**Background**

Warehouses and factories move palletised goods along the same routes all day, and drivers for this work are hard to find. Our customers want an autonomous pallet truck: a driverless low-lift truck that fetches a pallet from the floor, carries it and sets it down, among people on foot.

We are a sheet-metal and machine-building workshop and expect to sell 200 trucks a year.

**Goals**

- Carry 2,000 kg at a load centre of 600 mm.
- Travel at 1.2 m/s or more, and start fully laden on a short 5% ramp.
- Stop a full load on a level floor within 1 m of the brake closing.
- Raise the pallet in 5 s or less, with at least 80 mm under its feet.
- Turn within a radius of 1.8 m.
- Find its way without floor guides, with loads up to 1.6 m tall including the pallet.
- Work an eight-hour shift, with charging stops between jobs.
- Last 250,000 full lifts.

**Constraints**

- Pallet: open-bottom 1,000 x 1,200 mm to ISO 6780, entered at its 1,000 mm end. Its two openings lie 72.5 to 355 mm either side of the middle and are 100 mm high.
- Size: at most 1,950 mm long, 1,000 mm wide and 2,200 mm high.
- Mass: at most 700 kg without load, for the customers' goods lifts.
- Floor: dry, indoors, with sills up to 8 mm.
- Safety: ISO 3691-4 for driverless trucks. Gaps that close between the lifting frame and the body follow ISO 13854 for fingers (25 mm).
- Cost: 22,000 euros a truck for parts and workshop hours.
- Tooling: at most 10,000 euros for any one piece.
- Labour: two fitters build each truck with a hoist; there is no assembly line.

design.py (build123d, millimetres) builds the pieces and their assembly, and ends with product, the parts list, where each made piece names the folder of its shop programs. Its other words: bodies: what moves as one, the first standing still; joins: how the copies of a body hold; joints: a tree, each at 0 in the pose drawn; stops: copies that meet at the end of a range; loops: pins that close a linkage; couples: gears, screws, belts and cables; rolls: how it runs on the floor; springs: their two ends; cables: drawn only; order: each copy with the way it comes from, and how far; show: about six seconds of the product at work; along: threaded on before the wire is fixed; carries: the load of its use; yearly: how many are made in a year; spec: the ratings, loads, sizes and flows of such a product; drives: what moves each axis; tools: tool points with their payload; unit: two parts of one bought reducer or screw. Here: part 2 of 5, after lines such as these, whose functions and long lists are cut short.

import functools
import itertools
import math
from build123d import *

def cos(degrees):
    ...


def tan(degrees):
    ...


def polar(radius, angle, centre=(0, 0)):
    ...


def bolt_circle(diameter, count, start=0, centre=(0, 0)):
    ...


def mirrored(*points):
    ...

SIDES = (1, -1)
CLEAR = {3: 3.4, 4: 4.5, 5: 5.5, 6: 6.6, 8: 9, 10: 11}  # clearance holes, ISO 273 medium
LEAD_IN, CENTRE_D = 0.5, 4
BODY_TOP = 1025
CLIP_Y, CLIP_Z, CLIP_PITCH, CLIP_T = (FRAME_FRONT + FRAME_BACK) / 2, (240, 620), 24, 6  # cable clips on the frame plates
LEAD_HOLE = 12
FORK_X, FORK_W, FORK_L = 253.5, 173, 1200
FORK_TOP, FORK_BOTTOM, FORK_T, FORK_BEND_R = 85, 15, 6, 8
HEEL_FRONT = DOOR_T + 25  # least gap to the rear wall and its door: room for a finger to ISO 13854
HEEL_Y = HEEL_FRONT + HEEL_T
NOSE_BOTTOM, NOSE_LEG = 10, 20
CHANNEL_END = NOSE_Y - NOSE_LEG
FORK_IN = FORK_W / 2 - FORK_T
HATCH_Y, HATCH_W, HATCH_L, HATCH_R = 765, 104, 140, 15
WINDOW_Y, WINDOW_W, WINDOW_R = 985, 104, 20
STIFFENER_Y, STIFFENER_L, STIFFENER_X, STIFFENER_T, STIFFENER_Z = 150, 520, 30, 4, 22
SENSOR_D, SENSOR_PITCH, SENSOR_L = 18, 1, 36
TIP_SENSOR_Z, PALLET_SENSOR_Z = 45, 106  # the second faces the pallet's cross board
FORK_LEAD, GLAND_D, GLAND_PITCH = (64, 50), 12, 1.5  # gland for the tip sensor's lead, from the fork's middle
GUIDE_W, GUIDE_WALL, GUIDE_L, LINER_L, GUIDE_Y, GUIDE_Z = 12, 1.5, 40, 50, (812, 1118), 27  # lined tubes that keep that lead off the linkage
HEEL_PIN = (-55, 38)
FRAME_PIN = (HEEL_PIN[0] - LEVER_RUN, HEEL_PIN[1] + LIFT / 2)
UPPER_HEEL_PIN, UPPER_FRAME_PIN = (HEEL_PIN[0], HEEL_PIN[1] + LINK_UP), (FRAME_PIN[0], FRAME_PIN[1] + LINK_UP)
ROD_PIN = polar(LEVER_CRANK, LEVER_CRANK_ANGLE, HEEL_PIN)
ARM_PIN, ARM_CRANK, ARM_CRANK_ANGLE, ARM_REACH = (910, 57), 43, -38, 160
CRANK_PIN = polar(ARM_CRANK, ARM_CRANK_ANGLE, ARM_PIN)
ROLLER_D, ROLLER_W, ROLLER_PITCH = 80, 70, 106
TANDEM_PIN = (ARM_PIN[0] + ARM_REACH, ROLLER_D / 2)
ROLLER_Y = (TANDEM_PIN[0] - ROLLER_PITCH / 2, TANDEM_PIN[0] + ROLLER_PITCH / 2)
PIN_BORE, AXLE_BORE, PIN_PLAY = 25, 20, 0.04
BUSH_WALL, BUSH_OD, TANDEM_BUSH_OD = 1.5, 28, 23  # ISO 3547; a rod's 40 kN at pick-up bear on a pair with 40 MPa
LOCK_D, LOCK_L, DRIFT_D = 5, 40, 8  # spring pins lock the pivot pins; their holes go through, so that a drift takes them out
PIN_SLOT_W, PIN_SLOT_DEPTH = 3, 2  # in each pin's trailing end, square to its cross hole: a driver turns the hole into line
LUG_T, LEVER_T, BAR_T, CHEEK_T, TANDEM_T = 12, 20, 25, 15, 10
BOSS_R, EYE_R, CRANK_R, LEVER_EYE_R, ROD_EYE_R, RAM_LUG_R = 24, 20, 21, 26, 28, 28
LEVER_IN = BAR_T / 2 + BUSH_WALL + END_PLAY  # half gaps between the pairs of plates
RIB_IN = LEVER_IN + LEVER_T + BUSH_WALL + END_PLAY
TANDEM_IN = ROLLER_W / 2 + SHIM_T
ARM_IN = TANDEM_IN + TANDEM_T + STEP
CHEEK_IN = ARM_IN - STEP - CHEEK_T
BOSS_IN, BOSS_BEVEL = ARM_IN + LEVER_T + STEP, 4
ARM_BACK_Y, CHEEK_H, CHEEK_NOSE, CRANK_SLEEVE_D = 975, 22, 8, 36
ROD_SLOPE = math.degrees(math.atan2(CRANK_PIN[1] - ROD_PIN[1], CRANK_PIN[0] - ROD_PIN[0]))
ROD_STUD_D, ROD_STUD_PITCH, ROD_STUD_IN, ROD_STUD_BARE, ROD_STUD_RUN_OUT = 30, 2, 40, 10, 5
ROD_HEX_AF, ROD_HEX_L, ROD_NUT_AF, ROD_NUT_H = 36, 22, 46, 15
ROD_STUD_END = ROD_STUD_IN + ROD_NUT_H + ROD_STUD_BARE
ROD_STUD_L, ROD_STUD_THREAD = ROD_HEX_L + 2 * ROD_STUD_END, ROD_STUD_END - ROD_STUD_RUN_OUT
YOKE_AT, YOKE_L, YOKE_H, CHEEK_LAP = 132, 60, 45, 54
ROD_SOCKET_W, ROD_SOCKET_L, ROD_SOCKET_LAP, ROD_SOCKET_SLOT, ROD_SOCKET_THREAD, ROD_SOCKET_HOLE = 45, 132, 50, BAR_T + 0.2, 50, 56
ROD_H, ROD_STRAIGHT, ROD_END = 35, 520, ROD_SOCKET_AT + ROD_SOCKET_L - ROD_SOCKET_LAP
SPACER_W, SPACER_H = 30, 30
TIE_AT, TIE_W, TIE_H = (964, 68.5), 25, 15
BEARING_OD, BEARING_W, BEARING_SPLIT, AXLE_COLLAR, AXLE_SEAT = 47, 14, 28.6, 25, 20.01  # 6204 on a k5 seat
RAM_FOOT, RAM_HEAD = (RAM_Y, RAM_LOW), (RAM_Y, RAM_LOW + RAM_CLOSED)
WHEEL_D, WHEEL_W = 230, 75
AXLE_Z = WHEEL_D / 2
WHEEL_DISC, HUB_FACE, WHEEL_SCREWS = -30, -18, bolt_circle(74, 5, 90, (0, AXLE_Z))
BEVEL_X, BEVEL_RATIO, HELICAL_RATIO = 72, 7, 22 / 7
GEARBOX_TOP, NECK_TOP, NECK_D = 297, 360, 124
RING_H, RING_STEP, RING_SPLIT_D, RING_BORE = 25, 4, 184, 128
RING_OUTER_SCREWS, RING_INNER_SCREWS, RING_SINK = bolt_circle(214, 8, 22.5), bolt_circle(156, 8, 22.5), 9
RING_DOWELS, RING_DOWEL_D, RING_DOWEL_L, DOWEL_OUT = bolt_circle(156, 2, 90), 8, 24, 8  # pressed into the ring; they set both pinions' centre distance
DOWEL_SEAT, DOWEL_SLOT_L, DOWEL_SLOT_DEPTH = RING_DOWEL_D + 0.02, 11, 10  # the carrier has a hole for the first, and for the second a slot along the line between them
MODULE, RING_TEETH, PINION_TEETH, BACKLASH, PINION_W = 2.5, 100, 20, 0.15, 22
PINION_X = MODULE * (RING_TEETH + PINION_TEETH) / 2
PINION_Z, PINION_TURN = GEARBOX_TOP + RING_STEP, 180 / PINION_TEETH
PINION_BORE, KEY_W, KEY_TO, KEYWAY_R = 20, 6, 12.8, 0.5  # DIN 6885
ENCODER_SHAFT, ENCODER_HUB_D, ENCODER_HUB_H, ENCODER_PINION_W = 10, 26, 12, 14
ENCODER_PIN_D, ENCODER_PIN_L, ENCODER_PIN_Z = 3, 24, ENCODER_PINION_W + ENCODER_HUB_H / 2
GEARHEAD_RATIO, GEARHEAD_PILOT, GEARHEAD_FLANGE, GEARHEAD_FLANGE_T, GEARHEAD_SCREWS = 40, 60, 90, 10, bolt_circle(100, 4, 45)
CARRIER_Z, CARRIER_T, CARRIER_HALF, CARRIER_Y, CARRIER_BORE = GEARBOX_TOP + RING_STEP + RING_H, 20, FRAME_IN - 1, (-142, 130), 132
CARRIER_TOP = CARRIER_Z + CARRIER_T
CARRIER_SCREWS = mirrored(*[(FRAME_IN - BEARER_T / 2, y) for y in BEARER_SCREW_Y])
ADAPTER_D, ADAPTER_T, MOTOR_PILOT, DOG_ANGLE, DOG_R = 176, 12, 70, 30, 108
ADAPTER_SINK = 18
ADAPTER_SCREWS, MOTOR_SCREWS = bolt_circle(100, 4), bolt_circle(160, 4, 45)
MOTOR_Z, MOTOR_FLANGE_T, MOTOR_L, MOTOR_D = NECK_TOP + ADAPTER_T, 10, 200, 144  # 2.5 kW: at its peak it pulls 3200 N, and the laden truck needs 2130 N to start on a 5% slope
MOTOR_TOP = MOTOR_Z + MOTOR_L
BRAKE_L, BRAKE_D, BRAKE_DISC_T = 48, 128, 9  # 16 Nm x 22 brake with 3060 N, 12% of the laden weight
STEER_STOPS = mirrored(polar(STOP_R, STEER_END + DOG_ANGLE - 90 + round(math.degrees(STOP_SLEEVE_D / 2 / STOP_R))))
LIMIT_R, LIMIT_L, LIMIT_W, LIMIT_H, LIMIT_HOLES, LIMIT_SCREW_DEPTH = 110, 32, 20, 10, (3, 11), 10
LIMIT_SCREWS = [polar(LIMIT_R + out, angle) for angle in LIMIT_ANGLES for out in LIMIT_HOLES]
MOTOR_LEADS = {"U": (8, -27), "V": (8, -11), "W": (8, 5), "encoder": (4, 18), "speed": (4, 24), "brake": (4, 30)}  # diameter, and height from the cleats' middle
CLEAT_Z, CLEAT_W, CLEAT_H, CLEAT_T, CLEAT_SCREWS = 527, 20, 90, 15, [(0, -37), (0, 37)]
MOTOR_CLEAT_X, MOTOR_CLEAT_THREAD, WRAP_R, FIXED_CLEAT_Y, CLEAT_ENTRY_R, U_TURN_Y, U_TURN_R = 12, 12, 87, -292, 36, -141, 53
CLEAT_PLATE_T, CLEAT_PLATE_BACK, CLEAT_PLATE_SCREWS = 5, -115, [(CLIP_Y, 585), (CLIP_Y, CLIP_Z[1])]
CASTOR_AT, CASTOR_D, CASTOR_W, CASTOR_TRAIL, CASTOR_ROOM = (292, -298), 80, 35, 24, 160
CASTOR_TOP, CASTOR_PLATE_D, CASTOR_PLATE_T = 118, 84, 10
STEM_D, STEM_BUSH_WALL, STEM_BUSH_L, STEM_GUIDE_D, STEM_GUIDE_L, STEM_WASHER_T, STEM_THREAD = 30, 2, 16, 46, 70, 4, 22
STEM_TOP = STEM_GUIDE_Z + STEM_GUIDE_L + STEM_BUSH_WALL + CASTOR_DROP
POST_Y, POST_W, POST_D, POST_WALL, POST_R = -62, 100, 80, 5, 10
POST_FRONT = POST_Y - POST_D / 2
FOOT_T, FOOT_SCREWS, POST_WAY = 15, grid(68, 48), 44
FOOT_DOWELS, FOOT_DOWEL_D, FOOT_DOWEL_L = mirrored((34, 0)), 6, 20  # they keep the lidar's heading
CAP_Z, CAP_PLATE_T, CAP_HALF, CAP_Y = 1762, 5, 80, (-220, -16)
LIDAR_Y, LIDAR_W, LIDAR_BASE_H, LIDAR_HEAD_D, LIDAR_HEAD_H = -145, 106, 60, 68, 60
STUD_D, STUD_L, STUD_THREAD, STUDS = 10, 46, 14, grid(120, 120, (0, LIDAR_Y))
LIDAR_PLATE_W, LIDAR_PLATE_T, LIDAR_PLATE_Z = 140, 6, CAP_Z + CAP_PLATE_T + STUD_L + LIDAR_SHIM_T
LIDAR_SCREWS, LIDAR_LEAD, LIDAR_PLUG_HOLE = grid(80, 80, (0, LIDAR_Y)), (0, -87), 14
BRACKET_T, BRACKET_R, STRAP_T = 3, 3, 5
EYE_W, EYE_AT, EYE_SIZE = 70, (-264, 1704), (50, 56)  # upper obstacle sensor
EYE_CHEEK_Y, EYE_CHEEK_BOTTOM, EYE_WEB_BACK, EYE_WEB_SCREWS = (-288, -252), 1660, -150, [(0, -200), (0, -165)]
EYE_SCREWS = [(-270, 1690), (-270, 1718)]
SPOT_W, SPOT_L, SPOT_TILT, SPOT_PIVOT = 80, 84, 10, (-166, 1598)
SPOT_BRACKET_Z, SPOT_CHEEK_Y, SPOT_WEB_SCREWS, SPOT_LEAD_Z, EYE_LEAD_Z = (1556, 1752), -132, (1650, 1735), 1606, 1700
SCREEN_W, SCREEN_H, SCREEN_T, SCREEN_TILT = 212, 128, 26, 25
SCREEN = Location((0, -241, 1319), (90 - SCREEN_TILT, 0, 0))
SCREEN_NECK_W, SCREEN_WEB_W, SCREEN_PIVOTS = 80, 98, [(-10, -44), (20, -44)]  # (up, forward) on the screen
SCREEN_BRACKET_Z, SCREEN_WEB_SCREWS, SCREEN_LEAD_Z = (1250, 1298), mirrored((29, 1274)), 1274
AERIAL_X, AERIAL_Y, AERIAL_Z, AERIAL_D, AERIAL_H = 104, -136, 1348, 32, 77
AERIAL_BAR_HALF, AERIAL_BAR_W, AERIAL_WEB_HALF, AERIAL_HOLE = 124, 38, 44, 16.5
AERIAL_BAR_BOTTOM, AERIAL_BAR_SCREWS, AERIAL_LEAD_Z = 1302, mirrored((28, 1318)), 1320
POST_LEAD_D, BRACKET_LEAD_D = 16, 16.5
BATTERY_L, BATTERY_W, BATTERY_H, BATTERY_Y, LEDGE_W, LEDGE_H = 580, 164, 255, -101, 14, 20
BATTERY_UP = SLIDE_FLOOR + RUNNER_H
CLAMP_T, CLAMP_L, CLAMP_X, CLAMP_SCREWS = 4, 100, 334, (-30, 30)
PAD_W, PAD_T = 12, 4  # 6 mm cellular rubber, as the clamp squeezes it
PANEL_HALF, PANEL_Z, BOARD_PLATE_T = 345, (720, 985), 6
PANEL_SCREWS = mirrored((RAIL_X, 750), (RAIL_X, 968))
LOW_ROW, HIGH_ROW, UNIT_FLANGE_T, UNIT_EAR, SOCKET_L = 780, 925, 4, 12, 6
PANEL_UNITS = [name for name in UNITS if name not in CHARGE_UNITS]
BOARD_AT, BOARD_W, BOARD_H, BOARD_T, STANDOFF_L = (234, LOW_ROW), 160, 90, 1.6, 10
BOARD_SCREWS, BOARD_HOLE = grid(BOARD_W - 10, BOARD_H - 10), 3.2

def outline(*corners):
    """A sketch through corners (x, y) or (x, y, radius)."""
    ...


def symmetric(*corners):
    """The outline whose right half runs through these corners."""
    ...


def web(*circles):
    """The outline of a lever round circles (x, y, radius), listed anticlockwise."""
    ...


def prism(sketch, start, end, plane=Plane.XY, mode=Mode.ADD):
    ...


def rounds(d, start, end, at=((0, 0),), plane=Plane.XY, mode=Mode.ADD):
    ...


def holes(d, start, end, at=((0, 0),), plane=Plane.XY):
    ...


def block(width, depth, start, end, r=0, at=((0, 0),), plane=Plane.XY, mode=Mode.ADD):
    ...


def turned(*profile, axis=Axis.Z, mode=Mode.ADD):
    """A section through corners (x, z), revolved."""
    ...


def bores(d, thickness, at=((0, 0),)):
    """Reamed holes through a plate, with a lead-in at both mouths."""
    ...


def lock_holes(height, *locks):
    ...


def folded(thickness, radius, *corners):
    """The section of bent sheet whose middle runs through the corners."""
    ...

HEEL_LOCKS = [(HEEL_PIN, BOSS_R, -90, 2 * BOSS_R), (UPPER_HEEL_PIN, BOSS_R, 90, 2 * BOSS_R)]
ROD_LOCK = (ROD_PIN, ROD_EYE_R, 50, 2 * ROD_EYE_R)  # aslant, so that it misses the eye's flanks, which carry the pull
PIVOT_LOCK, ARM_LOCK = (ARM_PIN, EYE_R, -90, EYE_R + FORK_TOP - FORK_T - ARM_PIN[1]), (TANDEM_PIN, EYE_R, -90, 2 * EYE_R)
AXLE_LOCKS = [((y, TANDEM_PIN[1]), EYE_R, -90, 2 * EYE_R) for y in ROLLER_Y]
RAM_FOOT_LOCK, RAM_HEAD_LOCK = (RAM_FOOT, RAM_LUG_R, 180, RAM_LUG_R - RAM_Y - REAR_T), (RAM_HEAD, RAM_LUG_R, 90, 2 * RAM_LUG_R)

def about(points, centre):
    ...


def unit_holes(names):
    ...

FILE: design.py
def make_heel_rib():
    (y, low), high, spine = HEEL_PIN, UPPER_HEEL_PIN[1], -25
    with BuildPart() as rib:
        prism(outline((HEEL_FRONT, low - BOSS_R), (HEEL_FRONT, high + BOSS_R), (y - BOSS_R, high + BOSS_R, 16), (y - BOSS_R, high - BOSS_R, 16), (spine, high - BOSS_R, 20),
                      (spine, low + BOSS_R, 20), (y - BOSS_R, low + BOSS_R, 16), (y - BOSS_R, low - BOSS_R, 16)), 0, LUG_T)
        bores(PIN_BORE, LUG_T, [HEEL_PIN, UPPER_HEEL_PIN])
        lock_holes(LUG_T / 2, *HEEL_LOCKS)
    return rib.part


def make_ram_lug():
    (y, z), r = RAM_HEAD, RAM_LUG_R
    with BuildPart() as lug:
        prism(outline((HEEL_FRONT, z - 200), (HEEL_FRONT, z + r), (y - r, z + r, 16), (y - r, z - r, 16), (-15, z - r, 10), (HEEL_FRONT - 20, z - 200)), 0, LUG_T)
        bores(PIN_BORE, LUG_T, [RAM_HEAD])
        lock_holes(LUG_T / 2, RAM_HEAD_LOCK)
    return lug.part


def make_fork():
    x, z = (FORK_W - FORK_T) / 2, FORK_TOP - FORK_T / 2
    with BuildPart() as fork:
        prism(folded(FORK_T, FORK_BEND_R, (-x, FORK_BOTTOM), (-x, z), (x, z), (x, FORK_BOTTOM)), -CHANNEL_END, -HEEL_Y, Plane.XZ)
        block(HATCH_W, HATCH_L, FORK_TOP - FORK_T, FORK_TOP, HATCH_R, [(0, HATCH_Y)], mode=Mode.SUBTRACT)
        block(WINDOW_W, 2 * (CHANNEL_END - WINDOW_Y), FORK_TOP - FORK_T, FORK_TOP, WINDOW_R, [(0, CHANNEL_END)], mode=Mode.SUBTRACT)
        holes(PIN_BORE, -FORK_W / 2, FORK_W / 2, [ARM_PIN], Plane.YZ)
        holes(DRIFT_D, FORK_TOP - FORK_T, FORK_TOP, [(0, ARM_PIN[0])])
    return fork.part


def nose_plan(half):
    with BuildSketch() as plan:
        with BuildLine():
            Polyline((half, 0), (half, -NOSE_LEG), (-half, -NOSE_LEG), (-half, 0))
            ThreePointArc((-half, 0), (0, half), (half, 0))
        make_face()
    return plan.sketch


def make_nose_band():
    with BuildPart() as band:
        prism(nose_plan(FORK_W / 2), NOSE_BOTTOM, FORK_TOP)
        prism(nose_plan(FORK_IN), NOSE_BOTTOM, FORK_TOP, mode=Mode.SUBTRACT)
        holes(SENSOR_D, -FORK_W / 2 - 1, -FORK_IN + 2, [(0, TIP_SENSOR_Z)], Plane.XZ)
    return band.part


def make_nose_plate():
    with BuildPart() as plate:
        prism(nose_plan(FORK_IN), 0, FORK_T)
        prism(nose_plan(WINDOW_W / 2), 0, FORK_T, mode=Mode.SUBTRACT)
    return plate.part


def make_stiffener():
    x, z = STIFFENER_X + STIFFENER_T / 2, STIFFENER_Z - STIFFENER_T / 2
    with BuildPart() as stiffener:
        prism(folded(STIFFENER_T, 5, (x, FORK_TOP - FORK_T), (x, z), (FORK_IN, z)), -STIFFENER_L / 2, STIFFENER_L / 2, Plane.XZ)
    return stiffener.part


def make_lead_guide():
    with BuildPart() as guide:
        rounds(GUIDE_W, -GUIDE_L / 2, GUIDE_L / 2)
        holes(GUIDE_W - 2 * GUIDE_WALL, -GUIDE_L / 2, GUIDE_L / 2)
    return guide.part


BOSS_L = FORK_IN - BOSS_IN


def make_pivot_boss():
    with BuildPart() as boss:
        turned((PIN_BORE / 2, 0), (EYE_R - BOSS_BEVEL, 0), (EYE_R, BOSS_BEVEL), (EYE_R, BOSS_L - LEAD_IN), (EYE_R - LEAD_IN, BOSS_L), (PIN_BORE / 2 + LEAD_IN, BOSS_L), (PIN_BORE / 2, BOSS_L - LEAD_IN))
    return boss.part


def make_pivot_lug():
    """Hangs from the fork's top, and bears and locks the middle of the fork pin."""
    (y, z), under = ARM_PIN, FORK_TOP - FORK_T
    with BuildPart() as lug:
        prism(outline((y - EYE_R, z), (y + EYE_R, z), (y + EYE_R, under), (y - 2 * EYE_R, under)), 0, LUG_T)
        rounds(2 * EYE_R, 0, LUG_T, [ARM_PIN])
        bores(PIN_BORE, LUG_T, [ARM_PIN])
        lock_holes(LUG_T / 2, PIVOT_LOCK)
    return lug.part


# ---------------------------------------------------------------- Lift linkage
def make_lever_plate():
    with BuildPart() as lever:
        prism(web((*FRAME_PIN, BOSS_R), (*HEEL_PIN, BOSS_R), (*ROD_PIN, LEVER_EYE_R)), 0, LEVER_T)
        bores(BUSH_OD, LEVER_T, [FRAME_PIN, HEEL_PIN, ROD_PIN])
    return lever.part


def make_link_plate():
    with BuildPart() as link:
        prism(web((*FRAME_PIN, BOSS_R), (*HEEL_PIN, BOSS_R)), 0, LEVER_T)
        bores(BUSH_OD, LEVER_T, [FRAME_PIN, HEEL_PIN])
    return link.part


def make_lever_spacer():
    with BuildPart() as spacer:
        block(SPACER_W, SPACER_H, -LEVER_IN, LEVER_IN)
    return spacer.part


def on_rod(ahead, up=0):
    """A point (y, z) that far ahead of the crank pin, and that far above the rod's line of pull."""
    return polar(up, ROD_SLOPE + 90, polar(-ahead, ROD_SLOPE, CRANK_PIN))


ROD_HOLD = on_rod(ROD_END + 15)  # a tooling hole in the rod's unloaded tail, which the socket covers


def make_pull_rod():
    """Pulls with 40 kN as the rated load is picked up. It is waisted where the fork's top comes down on it at full lift; its end lies in the socket's slot, on four lap welds."""
    (y, z), half = ROD_PIN, ROD_H / 2
    with BuildPart() as rod:
        with BuildSketch():
            with Locations(ROD_PIN):
                Circle(ROD_EYE_R)
            add(outline((y - 22, z - 17), (y - 4, FORK_BOTTOM, 25), (y + 200, FORK_BOTTOM, 200), (*on_rod(ROD_STRAIGHT, -half), 200), on_rod(ROD_END, -half), on_rod(ROD_END, half),
                        (*on_rod(ROD_STRAIGHT, half), 200), (y + 200, z + 3, 200), (y + 84, z - 2.5, 60), (y + 40, z + 7, 30), (y + 16, z + 22)))
        extrude(amount=BAR_T)
        bores(PIN_BORE, BAR_T, [ROD_PIN])
        lock_holes(BAR_T / 2, ROD_LOCK)
        holes(DRIFT_D, 0, BAR_T, [ROD_HOLD])
    return rod.part


def make_rod_socket():
    """Tapped M30 x 2 from its face on x = 0, and slotted for the rod at its other end."""
    core = (ROD_STUD_D - ROD_STUD_PITCH) / 2
    with BuildPart() as socket:
        block(ROD_SOCKET_W, ROD_SOCKET_W, 0, ROD_SOCKET_L, plane=Plane.YZ)
        with BuildSketch(), Locations((ROD_SOCKET_L, 0)):
            SlotCenterToCenter(2 * ROD_SOCKET_LAP, ROD_SOCKET_SLOT)
        extrude(amount=ROD_SOCKET_W / 2, both=True, mode=Mode.SUBTRACT)
        turned((0, 0), (0, core), (ROD_SOCKET_HOLE, core), (ROD_SOCKET_HOLE + core / tan(59), 0), axis=Axis.X, mode=Mode.SUBTRACT)
        holes(ROD_STUD_D, 0, ROD_SOCKET_THREAD, plane=Plane.YZ)
    return socket.part


def make_rod_stud():
    """M30 x 2, right-hand at its lower end and left-hand at its upper: 64 MPa at the rated pull."""
    with BuildPart() as stud:
        rounds(ROD_STUD_D, 0, ROD_STUD_L)
        chamfer(stud.edges().filter_by(GeomType.CIRCLE), ROD_STUD_PITCH)
        with BuildSketch(Plane.XY.offset(ROD_STUD_END)):
            RegularPolygon(ROD_HEX_AF / 2, 6, major_radius=False)
        extrude(amount=ROD_HEX_L)
    return stud.part


def make_rod_yoke():
    """Tapped M30 x 2, left-hand."""
    with BuildPart() as yoke:
        block(YOKE_L, YOKE_H, -CHEEK_IN, CHEEK_IN)
        holes(ROD_STUD_D, -YOKE_L / 2, YOKE_L / 2, plane=Plane.YZ)
    return yoke.part


def make_rod_cheek():
    """About the crank pin. It laps the yoke's side; its eye is drawn out behind the pin, where the pull bears."""
    front, half = YOKE_L - YOKE_AT - CHEEK_LAP, CHEEK_H / 2
    with BuildPart() as cheek:
        with BuildSketch():
            with Locations((CHEEK_NOSE / 2, 0)):
                SlotCenterToCenter(CHEEK_NOSE, 2 * CRANK_R)
            add(outline((front, -half), (-24, -half, 8), (-10, 3 - CRANK_R), (-10, CRANK_R - 3), (-24, half, 8), (front, half)))
        extrude(amount=CHEEK_T)
        bores(PIN_BORE, CHEEK_T)
    return cheek.part


def make_crank_sleeve():
    with BuildPart() as sleeve:
        rounds(CRANK_SLEEVE_D, -CHEEK_IN, CHEEK_IN)
        chamfer(sleeve.edges().filter_by(GeomType.CIRCLE), 1)
        holes(PIN_BORE, -CHEEK_IN, CHEEK_IN)
        holes(LOCK_D, -CRANK_SLEEVE_D, CRANK_SLEEVE_D, plane=Plane.YZ)
    return sleeve.part


def make_arm_plate():
    with BuildPart() as arm:
        prism(web((*ARM_PIN, EYE_R), (*CRANK_PIN, CRANK_R), (*TANDEM_PIN, EYE_R), (ARM_BACK_Y, ARM_PIN[1], EYE_R)), 0, LEVER_T)
        bores(BUSH_OD, LEVER_T, [ARM_PIN, CRANK_PIN])
        bores(AXLE_BORE, LEVER_T, [TANDEM_PIN])
        lock_holes(LEVER_T / 2, ARM_LOCK)
    return arm.part


def make_arm_tie():
    with BuildPart() as tie:
        block(TIE_W, TIE_H, -ARM_IN, ARM_IN)
    return tie.part


def make_tandem_plate():
    with BuildPart() as plate:
        prism(web(*[(y, TANDEM_PIN[1], EYE_R) for y in ROLLER_Y]), 0, TANDEM_T)
        bores(TANDEM_BUSH_OD, TANDEM_T, [TANDEM_PIN])
        bores(AXLE_BORE, TANDEM_T, [lock[0] for lock in AXLE_LOCKS])
        lock_holes(TANDEM_T / 2, *AXLE_LOCKS)
    return plate.part


def centre_hole(z):
    turned((0, z - CENTRE_D / 2 / tan(30)), (CENTRE_D / 2, z), (0, z), mode=Mode.SUBTRACT)


def driver_slot(z):
    block(PIN_SLOT_W, 2 * PIN_BORE, z, z + PIN_SLOT_DEPTH, mode=Mode.SUBTRACT)


def pivot_pin(half, lock, bore=PIN_BORE):
    """A hardened and ground pin about its middle, with the cross hole that far below it."""
    with BuildPart() as pin:
        Cylinder((bore - PIN_PLAY) / 2, 2 * half)
        chamfer(pin.edges().filter_by(GeomType.CIRCLE), 1)
        centre_hole(half)
        driver_slot(-half)
        holes(LOCK_D, -bore, bore, [(0, -lock)], Plane.YZ)
    return pin.part


def make_short_pin():
    return pivot_pin(LEVER_IN + LUG_T, LEVER_IN + LUG_T / 2)


def make_lever_pin():
    return pivot_pin(RIB_IN + LUG_T, RIB_IN + LUG_T / 2)


def make_rod_pin():
    return pivot_pin(LEVER_IN + LEVER_T, 0)


def make_crank_pin():
    return pivot_pin(ARM_IN + LEVER_T, 0)


def make_arm_pin():
    return pivot_pin(ARM_IN + LEVER_T, ARM_IN + LEVER_T / 2, AXLE_BORE)


def make_fork_pin():
    return pivot_pin(FORK_W / 2, 0)


def make_roller_axle():
    half, collar = TANDEM_IN + TANDEM_T, ROLLER_W / 2 - BEARING_W
    with BuildPart() as axle:
        Cylinder((AXLE_BORE - PIN_PLAY) / 2, 2 * half)
        chamfer(axle.edges().filter_by(GeomType.CIRCLE), 1)
        Cylinder(AXLE_SEAT / 2, ROLLER_W)
        Cylinder(AXLE_COLLAR / 2, 2 * collar)
        centre_hole(half)
        driver_slot(-half)
        holes(LOCK_D, -AXLE_BORE, AXLE_BORE, [(0, side * (half - TANDEM_T / 2)) for side in SIDES], Plane.YZ)
    return axle.part


# ---------------------------------------------------------------- Drive carrier and steering
def make_drive_carrier():
    with BuildPart() as carrier:
        prism(symmetric((CARRIER_HALF, CARRIER_Y[0], 10), (CARRIER_HALF, CARRIER_Y[1], 15)), 0, CARRIER_T)
        holes(CARRIER_BORE, 0, CARRIER_T)
        holes(CLEAR[8], 0, CARRIER_T, RING_INNER_SCREWS)
        holes(DOWEL_SEAT, 0, CARRIER_T, RING_DOWELS[:1])
        with BuildSketch(), Locations(RING_DOWELS[1]):
            SlotOverall(DOWEL_SLOT_L, DOWEL_SEAT, rotation=90)
        extrude(amount=DOWEL_SLOT_DEPTH, mode=Mode.SUBTRACT)
        holes(GEARHEAD_PILOT, 0, CARRIER_T, mirrored((PINION_X, 0)))
        holes(6, 0, CARRIER_T, mirrored(*about(GEARHEAD_SCREWS, (PINION_X, 0))))
        holes(10, 0, CARRIER_T, STEER_STOPS)
        holes(3, CARRIER_T - LIMIT_SCREW_DEPTH, CARRIER_T, LIMIT_SCREWS)
        holes(CLEAR[10], 0, CARRIER_T, CARRIER_SCREWS)
    return carrier.part


def make_motor_adapter():
    with BuildPart() as adapter:
        rounds(ADAPTER_D, 0, ADAPTER_T)
        with BuildSketch():  # the dog that meets switches and stops
            Circle(DOG_R)
            add(outline((0, 0), *[polar(2 * DOG_R, side * DOG_ANGLE - 90) for side in SIDES[::-1]]), mode=Mode.INTERSECT)
        extrude(amount=ADAPTER_T)
        holes(MOTOR_PILOT, 0, ADAPTER_T)
        holes(8, 0, ADAPTER_T, MOTOR_SCREWS)
        with Locations(*[(x, y, ADAPTER_T) for x, y in ADAPTER_SCREWS]):
            CounterSinkHole(CLEAR[8] / 2, ADAPTER_SINK / 2, counter_sink_angle=90)
    return adapter.part


CLEAT_PLATE_THREADS = about(CLEAT_SCREWS, (FIXED_CLEAT_Y, CLEAT_Z))


def make_cleat_plate():
    """Carries the fixed cleat, and keeps the loop off the guide link. It is screwed on once the drive is in."""
    front, low, high, top = FIXED_CLEAT_Y - CLEAT_W / 2 - 2, CLEAT_Z - CLEAT_H / 2, CLEAT_Z + CLEAT_H / 2, CLIP_Z[1] + 12
    with BuildPart() as plate:
        prism(outline((front, low, 4), (CLEAT_PLATE_BACK, low, 8), (CLEAT_PLATE_BACK, high, 8), (CLIP_Y + 15, top, 8), (CLIP_Y - 15, top, 8), (front, high + 2, 4)), 0, CLEAT_PLATE_T)
        holes(CLEAR[5], 0, CLEAT_PLATE_T, CLEAT_PLATE_SCREWS)
        holes(5, 0, CLEAT_PLATE_T, CLEAT_PLATE_THREADS)
    return plate.part


def gear_outline(teeth):
    """Involute teeth of 20 degrees, the first on +X."""
    pitch = MODULE * teeth / 2
    base, root, tip = pitch * cos(20), pitch - 1.25 * MODULE, pitch + MODULE
    start = max(base, root + 0.6)

    def half_tooth(radius):
        roll = math.acos(base / radius)
        return math.degrees((math.pi * MODULE / 2 - BACKLASH) / (2 * pitch) + tan(20) - math.radians(20) - math.tan(roll) + roll)

    flank = [(r, half_tooth(r)) for r in (start + (tip - start) * k / 3 for k in range(4))]
    foot = flank[0][1] + math.degrees(0.55 / root)
    rising, falling = [polar(r, -a) for r, a in flank], [polar(r, a) for r, a in flank[::-1]]
    with BuildLine() as tooth:
        Spline(*rising)
        RadiusArc(rising[-1], falling[0], -tip)
        Spline(*falling)
        Polyline(falling[-1], polar(root, foot), polar(root, 360 / teeth - foot), polar(start, 360 / teeth - flank[0][1]))
    return Face(Wire([edge.rotate(Axis.Z, 360 * k / teeth) for k in range(teeth) for edge in tooth.edges()]))


def make_steering_pinion():
    with BuildPart() as pinion:
        prism(gear_outline(PINION_TEETH), 0, PINION_W)
        bores(PINION_BORE, PINION_W)
        block(KEY_TO, KEY_W, 0, PINION_W, KEYWAY_R, [(KEY_TO / 2, 0)], mode=Mode.SUBTRACT)
    return pinion.part


def make_encoder_pinion():
    top = ENCODER_PINION_W + ENCODER_HUB_H
    with BuildPart() as pinion:
        prism(gear_outline(PINION_TEETH), 0, ENCODER_PINION_W)
        rounds(ENCODER_HUB_D, ENCODER_PINION_W, top)
        bores(ENCODER_SHAFT, top)
        holes(ENCODER_PIN_D, -ENCODER_HUB_D, ENCODER_HUB_D, [(0, ENCODER_PIN_Z)], Plane.YZ)
    return pinion.part


# ---------------------------------------------------------------- Post
POST_FOOT_TOP = BODY_TOP + FOOT_T
POST_SCREWS = [(0, z) for z in SPOT_WEB_SCREWS] + SCREEN_WEB_SCREWS + AERIAL_BAR_SCREWS
POST_LEADS = [(0, z) for z in (EYE_LEAD_Z, SPOT_LEAD_Z, AERIAL_LEAD_Z, SCREEN_LEAD_Z)]


def make_post():
    with BuildPart() as post:
        block(POST_W, POST_D, POST_FOOT_TOP, CAP_Z, POST_R)
        block(POST_W - 2 * POST_WALL, POST_D - 2 * POST_WALL, POST_FOOT_TOP, CAP_Z, POST_R - POST_WALL, mode=Mode.SUBTRACT)
        holes(5, POST_D / 2 - POST_WALL, POST_D / 2, POST_SCREWS, Plane.XZ)
        holes(POST_LEAD_D, POST_D / 2 - POST_WALL, POST_D / 2, POST_LEADS, Plane.XZ)
    return post.part


def make_post_foot():
    with BuildPart() as foot:
        block(POST_W, POST_D, 0, FOOT_T, POST_R)
        holes(POST_WAY, 0, FOOT_T)
        holes(10, 0, FOOT_T, FOOT_SCREWS)
        holes(FOOT_DOWEL_D, 0, FOOT_T, FOOT_DOWELS)
    return foot.part

def make_post_cap():
    with BuildPart() as cap:
        prism(symmetric((CAP_HALF, CAP_Y[0], 10), (CAP_HALF, CAP_Y[1], 10)), 0, CAP_PLATE_T)
        holes(CLEAR[5], 0, CAP_PLATE_T, STUDS)
        holes(5, 0, CAP_PLATE_T, EYE_WEB_SCREWS)
        holes(LEAD_HOLE, 0, CAP_PLATE_T, [LIDAR_LEAD])
    return cap.part


def make_lidar_stud():
    with BuildPart() as stud:
        rounds(STUD_D, 0, STUD_L)
        chamfer(stud.edges().filter_by(GeomType.CIRCLE), LEAD_IN)
        holes(5, 0, STUD_THREAD)
        holes(5, STUD_L - STUD_THREAD, STUD_L)
    return stud.part


def make_lidar_plate():
    with BuildPart() as plate:
        block(LIDAR_PLATE_W, LIDAR_PLATE_W, 0, LIDAR_PLATE_T, 10, [(0, LIDAR_Y)])
        holes(CLEAR[5], 0, LIDAR_PLATE_T, STUDS + LIDAR_SCREWS)
        holes(LIDAR_PLUG_HOLE, 0, LIDAR_PLATE_T, [LIDAR_LEAD])
    return plate.part


def make_sensor_strap():
    (front, back), half, tail = EYE_CHEEK_Y, EYE_W / 2, EYE_W / 2 - 5
    with BuildPart() as strap:
        prism(symmetric((half, front), (half, back), (tail, back + 10, 10), (tail, EYE_WEB_BACK, 8)), 0, STRAP_T)
        holes(CLEAR[5], 0, STRAP_T, EYE_WEB_SCREWS)
    return strap.part


def make_sensor_cheek():
    front, back = EYE_CHEEK_Y
    with BuildPart() as cheek:
        prism(outline((front, EYE_CHEEK_BOTTOM, 6), (back, EYE_CHEEK_BOTTOM, 6), (back, CAP_Z), (front, CAP_Z)), 0, BRACKET_T)
        holes(CLEAR[5], 0, BRACKET_T, EYE_SCREWS)
    return cheek.part


def post_channel(width, side_view):
    """A channel whose back lies on the post's front, cut to a side view."""
    x, y = (width + BRACKET_T) / 2, POST_FRONT - BRACKET_T / 2
    prism(folded(BRACKET_T, BRACKET_R, (-x, -300), (-x, y), (x, y), (x, -300)), BODY_TOP, CAP_Z)
    prism(side_view, -width, width, Plane.YZ, Mode.INTERSECT)


def web_holes(d, at):
    holes(d, -POST_FRONT, -POST_FRONT + BRACKET_T, at, Plane.XZ)


def make_spot_bracket():
    (low, high), (y, z) = SPOT_BRACKET_Z, SPOT_PIVOT
    with BuildPart() as bracket:
        post_channel(SPOT_W, outline((POST_FRONT, low), (POST_FRONT, high), (SPOT_CHEEK_Y, high, 6), (SPOT_CHEEK_Y, z + 45, 10), (y - 14, z + 16, 12), (y - 14, z - 16, 12), (SPOT_CHEEK_Y, low, 10)))
        web_holes(CLEAR[5], [(0, z) for z in SPOT_WEB_SCREWS])
        web_holes(BRACKET_LEAD_D, [(0, SPOT_LEAD_Z), (0, EYE_LEAD_Z)])
        holes(CLEAR[8], -SPOT_W, SPOT_W, [SPOT_PIVOT], Plane.YZ)
    return bracket.part


def on_screen(up, back):
    point = (SCREEN * Pos(0, up, back)).position
    return (point.Y, point.Z)


def make_screen_web():
    low, high = SCREEN_BRACKET_Z
    with BuildPart() as plate:
        block(SCREEN_WEB_W, high - low, 0, BRACKET_T, at=[(0, (low + high) / 2)])
        holes(CLEAR[5], 0, BRACKET_T, SCREEN_WEB_SCREWS)
        holes(BRACKET_LEAD_D, 0, BRACKET_T, [(0, SCREEN_LEAD_Z)])
    return plate.part


def make_screen_cheek():
    (low, high), root = SCREEN_BRACKET_Z, POST_FRONT - BRACKET_T
    with BuildPart() as cheek:
        prism(outline((root, low), (root, high), (-160, high, 10), (*on_screen(36, -SCREEN_T - 30), 6), (*on_screen(36, -SCREEN_T - 3), 6), (*on_screen(-28, -SCREEN_T - 3), 6), (-125, low, 10)), 0, BRACKET_T)
        holes(CLEAR[5], 0, BRACKET_T, [on_screen(*pivot) for pivot in SCREEN_PIVOTS])
    return cheek.part


def make_aerial_bar():
    y, z = POST_FRONT - BRACKET_T / 2, AERIAL_Z - BRACKET_T / 2
    front, back = AERIAL_Y - AERIAL_BAR_W / 2, AERIAL_Y + AERIAL_BAR_W / 2
    with BuildPart() as bar:
        prism(folded(BRACKET_T, BRACKET_R, (y, AERIAL_BAR_BOTTOM), (y, z), (front, z)), -AERIAL_BAR_HALF, AERIAL_BAR_HALF, Plane.YZ)
        prism(symmetric((AERIAL_BAR_HALF, front, 15), (AERIAL_BAR_HALF, back, 15), (AERIAL_WEB_HALF, back, 4), (AERIAL_WEB_HALF, POST_FRONT)), BODY_TOP, CAP_Z, mode=Mode.INTERSECT)
        web_holes(CLEAR[5], AERIAL_BAR_SCREWS)
        web_holes(BRACKET_LEAD_D, [(0, AERIAL_LEAD_Z)])
        holes(AERIAL_HOLE, AERIAL_Z - BRACKET_T, AERIAL_Z, mirrored((AERIAL_X, AERIAL_Y)))
    return bar.part


# ---------------------------------------------------------------- Electrics
def make_battery_clamp():
    """Is pushed up to the battery's end before its screws are tightened."""
    end, rise, top = BATTERY_L / 2, BATTERY_L / 2 + LEDGE_W + 7, BATTERY_UP + LEDGE_H + PAD_T + CLAMP_T / 2
    with BuildPart() as clamp:
        prism(folded(CLAMP_T, 4, (end, top), (rise, top), (rise, CLAMP_T / 2), (CLAMP_X + 14, CLAMP_T / 2)), -CLAMP_L / 2, CLAMP_L / 2, Plane.XZ)
        holes(CLEAR[8], 0, CLAMP_T, [(CLAMP_X, y) for y in CLAMP_SCREWS])
    return clamp.part


def make_electrical_plate():
    with BuildPart() as plate:
        prism(symmetric((PANEL_HALF, PANEL_Z[0], 8), (PANEL_HALF, PANEL_Z[1], 8)), 0, BOARD_PLATE_T)
        holes(CLEAR[6], 0, BOARD_PLATE_T, PANEL_SCREWS)
        holes(4, 0, BOARD_PLATE_T, unit_holes(PANEL_UNITS))
        holes(3, 0, BOARD_PLATE_T, about(BOARD_SCREWS, BOARD_AT))
    return plate.part


def make_io_board():
    with BuildPart() as board:
        block(BOARD_W, BOARD_H, 0, BOARD_T)
        holes(BOARD_HOLE, 0, BOARD_T, BOARD_SCREWS)
    return board.part


# ---------------------------------------------------------------- Standard parts
CAP_HEADS = {3: (5.5, 2.5), 4: (7, 3), 5: (8.5, 4), 6: (10, 5), 8: (13, 6), 10: (16, 8)}  # ISO 4762: head, key
BUTTON_HEADS = {3: (5.7, 1.65, 2), 4: (7.6, 2.2, 2.5), 5: (9.5, 2.75, 3), 6: (10.5, 3.3, 4), 8: (14, 4.4, 5)}  # ISO 7380: head, height, key


def hex_socket(key, top, depth):
    with BuildSketch() as socket:
        RegularPolygon(key / 2, 6, major_radius=False)
    prism(socket.sketch, top - depth, top, mode=Mode.SUBTRACT)


def shank(d, length):
    return [(0, -length), (d / 2 - 0.1 * d, -length), (d / 2, 0.1 * d - length)]


@functools.cache
def make_cap_screw(d, length):
    head, key = CAP_HEADS[d]
    with BuildPart() as screw:
        turned(*shank(d, length), (d / 2, 0), (head / 2, 0), (head / 2, 0.9 * d), (head / 2 - 0.1 * d, d), (0, d))
        hex_socket(key, d, 0.55 * d)
    return screw.part


@functools.cache
def make_button_screw(d, length):
    head, height, key = BUTTON_HEADS[d]
    with BuildPart() as screw:
        turned(*shank(d, length), (d / 2, 0), (head / 2, 0), (head / 2, 0.15 * height), (0.4 * head, 0.65 * height), (0.65 * key, height), (0, height))
        hex_socket(key, height, 0.6 * height)
    return screw.part


def make_countersunk_screw(d, length):
    with BuildPart() as screw:
        turned(*shank(d, length), (d / 2, -0.62 * d), (1.12 * d, 0), (0, 0))
        hex_socket(0.625 * d, 0, 0.45 * d)
    return screw.part


def make_set_screw(d, length):
    with BuildPart() as screw:
        turned(*shank(d, length), (d / 2, 0), (0, 0))
        hex_socket(d / 2, 0, 0.6 * d)
    return screw.part


def make_ring(bore, outside, height):
    """A washer, shim or sleeve on z = 0."""
    with BuildPart() as ring:
        rounds(outside, 0, height)
        holes(bore, 0, height)
    return ring.part


def make_cable_bush(hole):
    """Its flange lies on the wall, on z = 0."""
    r = hole / 2
    with BuildPart() as bush:
        turned((r - 1.5, -8), (r - 0.5, -8), (r, -7), (r, 0), (r + 2, 0), (r + 2, 1.5), (r - 0.5, 1.5), (r - 1.5, 0.5))
    return bush.part


def make_cable_gland():
    with BuildPart() as gland:
        with BuildSketch():
            RegularPolygon(7.5, 6, major_radius=False)
        extrude(amount=13)
        turned((0, -8), (GLAND_D / 2, -8), (GLAND_D / 2, 0), (7, 0), (7, 20, 3), (0, 20))
        holes(4, -8, 20)
    return gland.part


def make_cable_clip():
    """A saddle for two 4 mm leads, one each side of its screw."""
    with BuildPart() as clip:
        block(CLIP_PITCH + 10, 12, 0, CLIP_T, 2)
        holes(CLEAR[5], 0, CLIP_T)
        holes(4, -6, 6, mirrored((CLIP_PITCH / 2, 2)), Plane.XZ)
        block(3, 12, 0, 2, at=mirrored((CLIP_PITCH / 2, 0)), mode=Mode.SUBTRACT)
    return clip.part


def make_cable_cleat():
    """Both halves as one; they squeeze the six leads between two screws."""
    with BuildPart() as cleat:
        block(CLEAT_W, CLEAT_H, 0, CLEAT_T, 3)
        for d, up in MOTOR_LEADS.values():
            holes(d, -CLEAT_W / 2, CLEAT_W / 2, [(up, CLEAT_T / 2)], Plane.YZ)
        holes(CLEAR[5], 0, CLEAT_T, CLEAT_SCREWS)
    return cleat.part


def make_rod_nut():
    flat, corner, bore, height = ROD_NUT_AF / 2, ROD_NUT_AF / 2 + 4, ROD_STUD_D / 2, ROD_NUT_H
    with BuildPart() as nut:
        with BuildSketch():
            RegularPolygon(flat, 6, major_radius=False)
        extrude(amount=height)
        turned((bore, 0), (flat, 0), (corner, 2.4), (corner, height - 2.4), (flat, height), (bore, height), mode=Mode.INTERSECT)
    return nut.part


def make_dowel(d, length):
    with BuildPart() as dowel:
        rounds(d, 0, length)
        chamfer(dowel.edges().filter_by(GeomType.CIRCLE), d / 10)
    return dowel.part


def make_insert():
    with BuildPart() as insert:
        rounds(7, -12, 0)
        holes(6, -12, 0)
    return insert.part


def make_standoff():
    with BuildPart() as standoff:
        with BuildSketch():
            RegularPolygon(2.75, 6, major_radius=False)
        extrude(amount=STANDOFF_L)
        rounds(3, -6, 0)
        holes(3, STANDOFF_L - 7, STANDOFF_L)
    return standoff.part


def make_bush(bore, length, wall=BUSH_WALL):
    """Flanged, to ISO 3547; its flange lies on z = 0."""
    inside, outside, flange, end = bore / 2, bore / 2 + wall, bore / 2 + 2 * wall + 2, wall - length
    with BuildPart() as bush:
        turned((inside, end), (outside - 0.2, end), (outside, end + 0.6), (outside, 0), (flange, 0), (flange, wall), (inside + 1, wall), (inside, wall - 1))
    return bush.part


def make_spring_pin(d, length):
    with BuildPart() as pin:
        rounds(d, -length, 0)
        chamfer(pin.edges().filter_by(GeomType.CIRCLE), d / 5, d / 10)
        holes(0.6 * d, -length, 0)
        block(0.12 * d, d, -length, 0, at=[(0, -d / 2)], mode=Mode.SUBTRACT)
    return pin.part


def make_rolling_bearing(bore, outside, width):
    """Both rings and the seals as one, with 0.04 of running play at the shaft."""
    inside, third = bore / 2 + 0.02, (outside - bore) / 6
    with BuildPart() as bearing:
        turned((inside, 0), (inside + third, 0), (inside + third, 1), (outside / 2 - third, 1), (outside / 2 - third, 0), (outside / 2, 0), (outside / 2, width),
               (outside / 2 - third, width), (outside / 2 - third, width - 1), (inside + third, width - 1), (inside + third, width), (inside, width))
    return bearing.part


# ---------------------------------------------------------------- Wheels
ROLLER_CORE_D = 60


def make_roller_tyre():
    with BuildPart() as tyre:
        rounds(ROLLER_D, -ROLLER_W / 2, ROLLER_W / 2)
        fillet(tyre.edges().filter_by(GeomType.CIRCLE), 3)
        holes(ROLLER_CORE_D, -ROLLER_W / 2, ROLLER_W / 2)
    return tyre.part


def make_roller_core():
    with BuildPart() as core:
        rounds(ROLLER_CORE_D, -ROLLER_W / 2, ROLLER_W / 2)
        holes(BEARING_OD - 6, -ROLLER_W / 2, ROLLER_W / 2)
        for side in SIDES:
            holes(BEARING_OD - 0.02, side * (ROLLER_W / 2 - BEARING_W), side * ROLLER_W / 2)
    return core.part


def make_castor_plate():
    under = CASTOR_TOP - CASTOR_PLATE_T
    with BuildPart() as plate:
        rounds(STEM_D - PIN_PLAY, CASTOR_TOP, STEM_TOP)
        chamfer(plate.edges().group_by(Axis.Z)[-1], 1)
        rounds(CASTOR_PLATE_D, under, CASTOR_TOP)
        turned((0, 92), (20, 92), (20, 96), (15, 96), (15, under), (0, under))  # king pin
        holes(10, STEM_TOP - STEM_THREAD, STEM_TOP)
    return plate.part


def make_castor_fork():
    top = CASTOR_TOP - CASTOR_PLATE_T - 0.1
    with BuildPart() as fork:
        rounds(CASTOR_PLATE_D, 86, top)
        chamfer(fork.edges().filter_by(GeomType.CIRCLE), 3)
        prism(outline((-30, 87), (CASTOR_TRAIL - 16, CASTOR_D / 2 - 16, 10), (CASTOR_TRAIL + 16, CASTOR_D / 2 - 16, 14), (34, 87)), -5, 5, Plane.YZ)
        turned((0, 91.9), (20.1, 91.9), (20.1, 96.1), (15.05, 96.1), (15.05, top), (0, top), mode=Mode.SUBTRACT)
        holes(20.1, -5, 5, [(CASTOR_TRAIL, CASTOR_D / 2)], Plane.YZ)
    return fork.part


def make_castor_wheels():
    """Both wheels on their axle, which lies along Z."""
    with BuildPart() as wheels:
        for side in SIDES:
            turned(*[(r, side * z) for r, z in ((0, 0), (10, 0), (10, 5.2), (CASTOR_D / 2 - 3, 5.2), (CASTOR_D / 2, 8), (CASTOR_D / 2, 2 + CASTOR_W), (CASTOR_D / 2 - 3, 5 + CASTOR_W),
                                                (28, 5 + CASTOR_W), (26, CASTOR_W), (12, CASTOR_W), (12, 4 + CASTOR_W), (0, 4 + CASTOR_W))])
    return wheels.part


RIM_D = 190
AXLE = Plane((0, 0, AXLE_Z), x_dir=(0, 1, 0), z_dir=(1, 0, 0))


def make_drive_tyre():
    with BuildPart() as tyre:
        rounds(WHEEL_D, -WHEEL_W / 2, WHEEL_W / 2, plane=AXLE)
        fillet(tyre.edges().filter_by(GeomType.CIRCLE), 8)
        holes(RIM_D, -WHEEL_W / 2, WHEEL_W / 2, plane=AXLE)
    return tyre.part


def make_drive_rim():
    with BuildPart() as rim:
        rounds(RIM_D, -WHEEL_W / 2, WHEEL_W / 2, plane=AXLE)
        holes(RIM_D - 18, HUB_FACE, WHEEL_W / 2, plane=AXLE)
        holes(RIM_D - 18, -WHEEL_W / 2, WHEEL_DISC, plane=AXLE)
        holes(45.05, WHEEL_DISC, HUB_FACE, plane=AXLE)
        holes(CLEAR[10], WHEEL_DISC, HUB_FACE, WHEEL_SCREWS, Plane.YZ)
    return rim.part


# ---------------------------------------------------------------- Drive gearbox: helical stage above, spiral bevel stage beside the wheel
HELICAL_Z, HELICAL_W = 256, 20
HELICAL_PINION_D = 2 * BEVEL_X / (1 + HELICAL_RATIO)
WHEEL_BEARING_X, COVER_BEARING_X, SEAL_X, PINION_BEARING_Z, INPUT_BEARING_Z = 14, 86, 0, (198, 233), 298
MOTOR_SHAFT_D, MOTOR_SHAFT_END = 19, NECK_TOP - 28


def make_gear_housing():
    with BuildPart() as housing:
        rounds(176, 42, 98, plane=AXLE)
        rounds(84, -2, 42, plane=AXLE)
        rounds(80, 98, 108, plane=AXLE)
        rounds(13, 98, 104, bolt_circle(150, 8, 22.5), AXLE)  # cover bolts
        block(62, 72, 170, 238, 10, [(BEVEL_X + 1, 0)])
        prism(web((0, 0, 50), (BEVEL_X, 0, 63)), 238, GEARBOX_TOP - 12)
        rounds(236, GEARBOX_TOP - 12, GEARBOX_TOP)
        rounds(NECK_D, GEARBOX_TOP, NECK_TOP)
        rounds(MOTOR_PILOT - 0.05, NECK_TOP, NECK_TOP + 4)
        holes(158, 48, COVER_BEARING_X, plane=AXLE)
        holes(56, -2, 48, plane=AXLE)
        holes(62, -2, SEAL_X + 8, plane=AXLE)
        holes(68, WHEEL_BEARING_X, WHEEL_BEARING_X + 19, plane=AXLE)
        holes(55, COVER_BEARING_X, COVER_BEARING_X + 17, plane=AXLE)
        holes(40, 170, HELICAL_Z, [(BEVEL_X, 0)])
        for z in PINION_BEARING_Z:
            holes(47, z, z + 15, [(BEVEL_X, 0)])
        prism(web((0, 0, 22), (BEVEL_X, 0, 57)), HELICAL_Z - 4, HELICAL_Z + HELICAL_W + 4, mode=Mode.SUBTRACT)
        holes(42, HELICAL_Z, NECK_TOP + 4)
        holes(55, INPUT_BEARING_Z, INPUT_BEARING_Z + 17)
        holes(8, GEARBOX_TOP - 12, GEARBOX_TOP, RING_OUTER_SCREWS)
        holes(8, NECK_TOP - 20, NECK_TOP, ADAPTER_SCREWS)
    return housing.part


def make_wheel_shaft():
    with BuildPart() as shaft:
        rounds(45, WHEEL_DISC, HUB_FACE, plane=AXLE)
        rounds(100, HUB_FACE, -4, plane=AXLE)
        rounds(40, -4, 50, plane=AXLE)
        rounds(150, 50, BEVEL_X - 11, plane=AXLE)  # crown wheel
        rounds(44, 50, COVER_BEARING_X - 0.1, plane=AXLE)
        rounds(30, 50, COVER_BEARING_X + 16, plane=AXLE)
        holes(10, HUB_FACE, -4, WHEEL_SCREWS, Plane.YZ)
    return shaft.part


def make_bevel_shaft():
    gear = BEVEL_X - HELICAL_PINION_D / 2 - 0.2
    with BuildPart() as shaft:
        turned((0, 168), (8.5, 168), (10.6, 190), (10.6, 193), (15, 193), (15, PINION_BEARING_Z[0] - 0.1), (12.5, PINION_BEARING_Z[0] - 0.1), (12.5, PINION_BEARING_Z[1] + 15.1), (15, PINION_BEARING_Z[1] + 15.1),
               (15, HELICAL_Z), (gear, HELICAL_Z), (gear, HELICAL_Z + HELICAL_W), (0, HELICAL_Z + HELICAL_W))
    return shaft.part


def key_seat(d, width, to, start, end, mode):
    block(to, width, start, end, at=[(to / 2, 0)], mode=mode)
    rounds(d, start, end, mode=mode)


def make_input_shaft():
    with BuildPart() as shaft:
        turned((0, HELICAL_Z - 1), (HELICAL_PINION_D / 2, HELICAL_Z - 1), (HELICAL_PINION_D / 2, INPUT_BEARING_Z - 0.1), (15, INPUT_BEARING_Z - 0.1), (15, INPUT_BEARING_Z + 17.1),
               (18, INPUT_BEARING_Z + 17.1), (18, NECK_TOP), (0, NECK_TOP))
        key_seat(MOTOR_SHAFT_D, KEY_W, 12.3, MOTOR_SHAFT_END - 2, NECK_TOP, Mode.SUBTRACT)
    return shaft.part


RING_TRACK_Z = GEARBOX_TOP + (RING_H + RING_STEP) / 2


def make_slewing_gear_ring():
    r = RING_SPLIT_D / 2 + 0.25
    with BuildPart() as ring:
        prism(gear_outline(RING_TEETH), GEARBOX_TOP, GEARBOX_TOP + RING_H)
        turned((0, GEARBOX_TOP), (r, GEARBOX_TOP), (r, RING_TRACK_Z - 6), (r + 6, RING_TRACK_Z), (r, RING_TRACK_Z + 6), (r, CARRIER_Z), (0, CARRIER_Z), mode=Mode.SUBTRACT)
        holes(CLEAR[8], GEARBOX_TOP, CARRIER_Z, RING_OUTER_SCREWS)
        holes(14, GEARBOX_TOP + RING_H - RING_SINK, CARRIER_Z, RING_OUTER_SCREWS)
    return ring.part


def make_slewing_inner_ring():
    r, low = RING_SPLIT_D / 2, GEARBOX_TOP + RING_STEP
    with BuildPart() as ring:  # the row of balls is drawn as one ridge
        turned((RING_BORE / 2, low), (r, low), (r, RING_TRACK_Z - 6.15), (r + 6.15, RING_TRACK_Z), (r, RING_TRACK_Z + 6.15), (r, CARRIER_Z), (RING_BORE / 2, CARRIER_Z))
        holes(8, low, CARRIER_Z, RING_INNER_SCREWS)
        holes(RING_DOWEL_D, low, CARRIER_Z, RING_DOWELS)
    return ring.part


# ---------------------------------------------------------------- Traction motor with brake and encoder
MOTOR_BEARING_Z = (MOTOR_Z + 4, MOTOR_TOP - 18)
STATOR_Z, STATOR_D, ROTOR_D = (MOTOR_Z + 45, MOTOR_TOP - 45), 130, 79  # the four-pole 130 / 80 lamination of an IEC 90 frame, stacked 110 long
TERMINAL_X, TERMINAL_W, CLEAT_PAD = -10, 30, WRAP_R - CLEAT_T / 2
PHASE_PLUGS = [(-WRAP_R, CLEAT_Z + MOTOR_LEADS[phase][1]) for phase in "UVW"]
CLEAT_PAD_THREADS = about(CLEAT_SCREWS, (MOTOR_CLEAT_X, CLEAT_Z))
ENCODER_Z = MOTOR_TOP + BRAKE_L
BRAKE_PLUG, ENCODER_PLUGS = Rot(0, 0, 235) * Location((BRAKE_D / 2, 0, ENCODER_Z - 18), (0, 90, 0)), mirrored((16, 0))
# The motor encoder's sockets are radial: their leads turn with the motor, under the phase leads and away from the brake's hand release
MOTOR_ENCODER_D, MOTOR_ENCODER_H, MOTOR_ENCODER_ANGLES = 58, 26, {"encoder": 180, "speed": 210}
MOTOR_ENCODER_PLUGS = {name: Rot(0, 0, angle) * Location((MOTOR_ENCODER_D / 2, 0, ENCODER_Z + 15), (0, 90, 0)) for name, angle in MOTOR_ENCODER_ANGLES.items()}


def make_motor_housing():
    with BuildPart() as housing:
        rounds(MOTOR_PILOT - 0.05, MOTOR_Z - 4, MOTOR_Z)
        rounds(ADAPTER_D, MOTOR_Z, MOTOR_Z + MOTOR_FLANGE_T)
        rounds(MOTOR_D, MOTOR_Z, MOTOR_TOP)
        for z in range(STATOR_Z[0] - 10, STATOR_Z[1] + 10, 16):  # cooling ribs
            turned((MOTOR_D / 2 - 4, z), (MOTOR_D / 2, z), (MOTOR_D / 2, z + 9), (MOTOR_D / 2 - 4, z + 9), mode=Mode.SUBTRACT)
        block(TERMINAL_W, 52, PHASE_PLUGS[0][1] - 10, PHASE_PLUGS[2][1] + 10, 5, [(TERMINAL_X - SOCKET_L - TERMINAL_W / 2, 14 - WRAP_R)])  # terminal box
        rounds(14, TERMINAL_X - TERMINAL_W, TERMINAL_X, PHASE_PLUGS, Plane.YZ)
        block(CLEAT_W, CLEAT_H, STATOR_D / 2 - 2, CLEAT_PAD, at=[(MOTOR_CLEAT_X, CLEAT_Z)], plane=Plane.XZ)  # pad for the cleat
        holes(5, CLEAT_PAD - MOTOR_CLEAT_THREAD, CLEAT_PAD, CLEAT_PAD_THREADS, Plane.XZ)
        holes(STATOR_D, MOTOR_Z + 22, MOTOR_TOP - 22)
        holes(30, MOTOR_Z - 4, MOTOR_TOP)
        for z in MOTOR_BEARING_Z:
            holes(BEARING_OD, z, z + BEARING_W)
        holes(CLEAR[8], MOTOR_Z, MOTOR_Z + MOTOR_FLANGE_T, MOTOR_SCREWS)
    return housing.part


def stator(outside, bore, low, high, overhang):
    """A lamination stack with its end windings."""
    r, back = bore / 2, outside / 2 - 0.12 * outside / 2
    with BuildPart() as stack:
        turned((r, low), (r + 2, low), (r + 2, low - overhang, 3), (back, low - overhang, 3), (back, low), (outside / 2, low), (outside / 2, high), (back, high),
               (back, high + overhang, 3), (r + 2, high + overhang, 3), (r + 2, high), (r, high))
    return stack.part


def make_motor_stator():
    return stator(STATOR_D, ROTOR_D + 1, *STATOR_Z, 21)


def make_motor_rotor():
    with BuildPart() as rotor:
        key_seat(MOTOR_SHAFT_D, KEY_W, 12, MOTOR_SHAFT_END, NECK_TOP, Mode.ADD)
        rounds(AXLE_BORE, NECK_TOP, MOTOR_TOP)
        rounds(26, MOTOR_BEARING_Z[0] + BEARING_W + 0.1, MOTOR_BEARING_Z[1] - 0.1)
        rounds(ROTOR_D, *STATOR_Z)
        rounds(MOTOR_SHAFT_D, MOTOR_TOP, MOTOR_TOP + 20)
        rounds(10, MOTOR_TOP, ENCODER_Z + 18)
    return rotor.part


def make_brake_body():
    r, armature = BRAKE_D / 2, MOTOR_TOP + BRAKE_DISC_T + 0.4
    with BuildPart() as brake:
        rounds(BRAKE_D, armature, ENCODER_Z)
        chamfer(brake.edges().group_by(Axis.Z)[-1], 1)
        turned((r - 3, armature + 7), (r, armature + 7), (r, armature + 8), (r - 3, armature + 8), mode=Mode.SUBTRACT)  # air gap over the armature
        rounds(10, MOTOR_TOP, ENCODER_Z + 6, bolt_circle(112, 3, 60))
        rounds(18, ENCODER_Z, ENCODER_Z + 12, bolt_circle(90, 2, 90))  # hand release: two knurled screws draw the armature off, so that a dead truck can be pushed
        rounds(10, -2, SOCKET_L, plane=Plane(BRAKE_PLUG))
        holes(31, MOTOR_TOP, ENCODER_Z)
    return brake.part


def make_brake_disc():
    with BuildPart() as disc:
        rounds(96, MOTOR_TOP + 0.2, MOTOR_TOP + BRAKE_DISC_T + 0.2)
        rounds(30, MOTOR_TOP + 0.2, MOTOR_TOP + 20)
        holes(MOTOR_SHAFT_D, MOTOR_TOP, MOTOR_TOP + 20)
    return disc.part


def make_motor_encoder():
    with BuildPart() as encoder:
        rounds(MOTOR_ENCODER_D, ENCODER_Z, ENCODER_Z + MOTOR_ENCODER_H)
        chamfer(encoder.edges().group_by(Axis.Z)[-1], 2)
        for place in MOTOR_ENCODER_PLUGS.values():
            rounds(10, -2, SOCKET_L, plane=Plane(place))
        holes(11, ENCODER_Z, ENCODER_Z + 20)
    return encoder.part


# ---------------------------------------------------------------- Steering gear motor and encoder, each about its own axis
GEARHEAD_TOP = CARRIER_TOP + 95
SERVO_TOP = GEARHEAD_TOP + 125
SERVO_STATOR_Z = (GEARHEAD_TOP + 25, GEARHEAD_TOP + 75)
SERVO_PLUGS, SERVO_PLUG_Z = (-12, 12), SERVO_TOP + SOCKET_L
ANGLE_SENSOR_TOP = CARRIER_TOP + 62


def carrier_flange():
    rounds(GEARHEAD_PILOT - 0.05, CARRIER_TOP - 3, CARRIER_TOP)
    block(GEARHEAD_FLANGE, GEARHEAD_FLANGE, CARRIER_TOP, CARRIER_TOP + GEARHEAD_FLANGE_T, 8)
    holes(CLEAR[6], CARRIER_TOP, CARRIER_TOP + GEARHEAD_FLANGE_T, GEARHEAD_SCREWS)


def make_gearhead_case():
    with BuildPart() as case:
        carrier_flange()
        rounds(80, CARRIER_TOP, GEARHEAD_TOP)
        holes(25.05, CARRIER_TOP - 3, CARRIER_TOP + 30)
        holes(66, CARRIER_TOP + 30, GEARHEAD_TOP - 12)
        holes(16, CARRIER_TOP + 30, GEARHEAD_TOP)
    return case.part


def make_gearhead_output():
    with BuildPart() as output:
        rounds(PINION_BORE, PINION_Z + 0.5, PINION_Z + PINION_W)
        key_seat(PINION_BORE, KEY_W, KEY_TO - 0.3, PINION_Z + 2, PINION_Z + PINION_W - 1, Mode.ADD)
        rounds(25, PINION_Z + PINION_W, CARRIER_TOP + 30.1)
        rounds(64, CARRIER_TOP + 30.1, GEARHEAD_TOP - 12.1)  # the planet carriers
        holes(15, GEARHEAD_TOP - 32, GEARHEAD_TOP - 12)
        holes(6, PINION_Z, PINION_Z + 18)
    return output.part
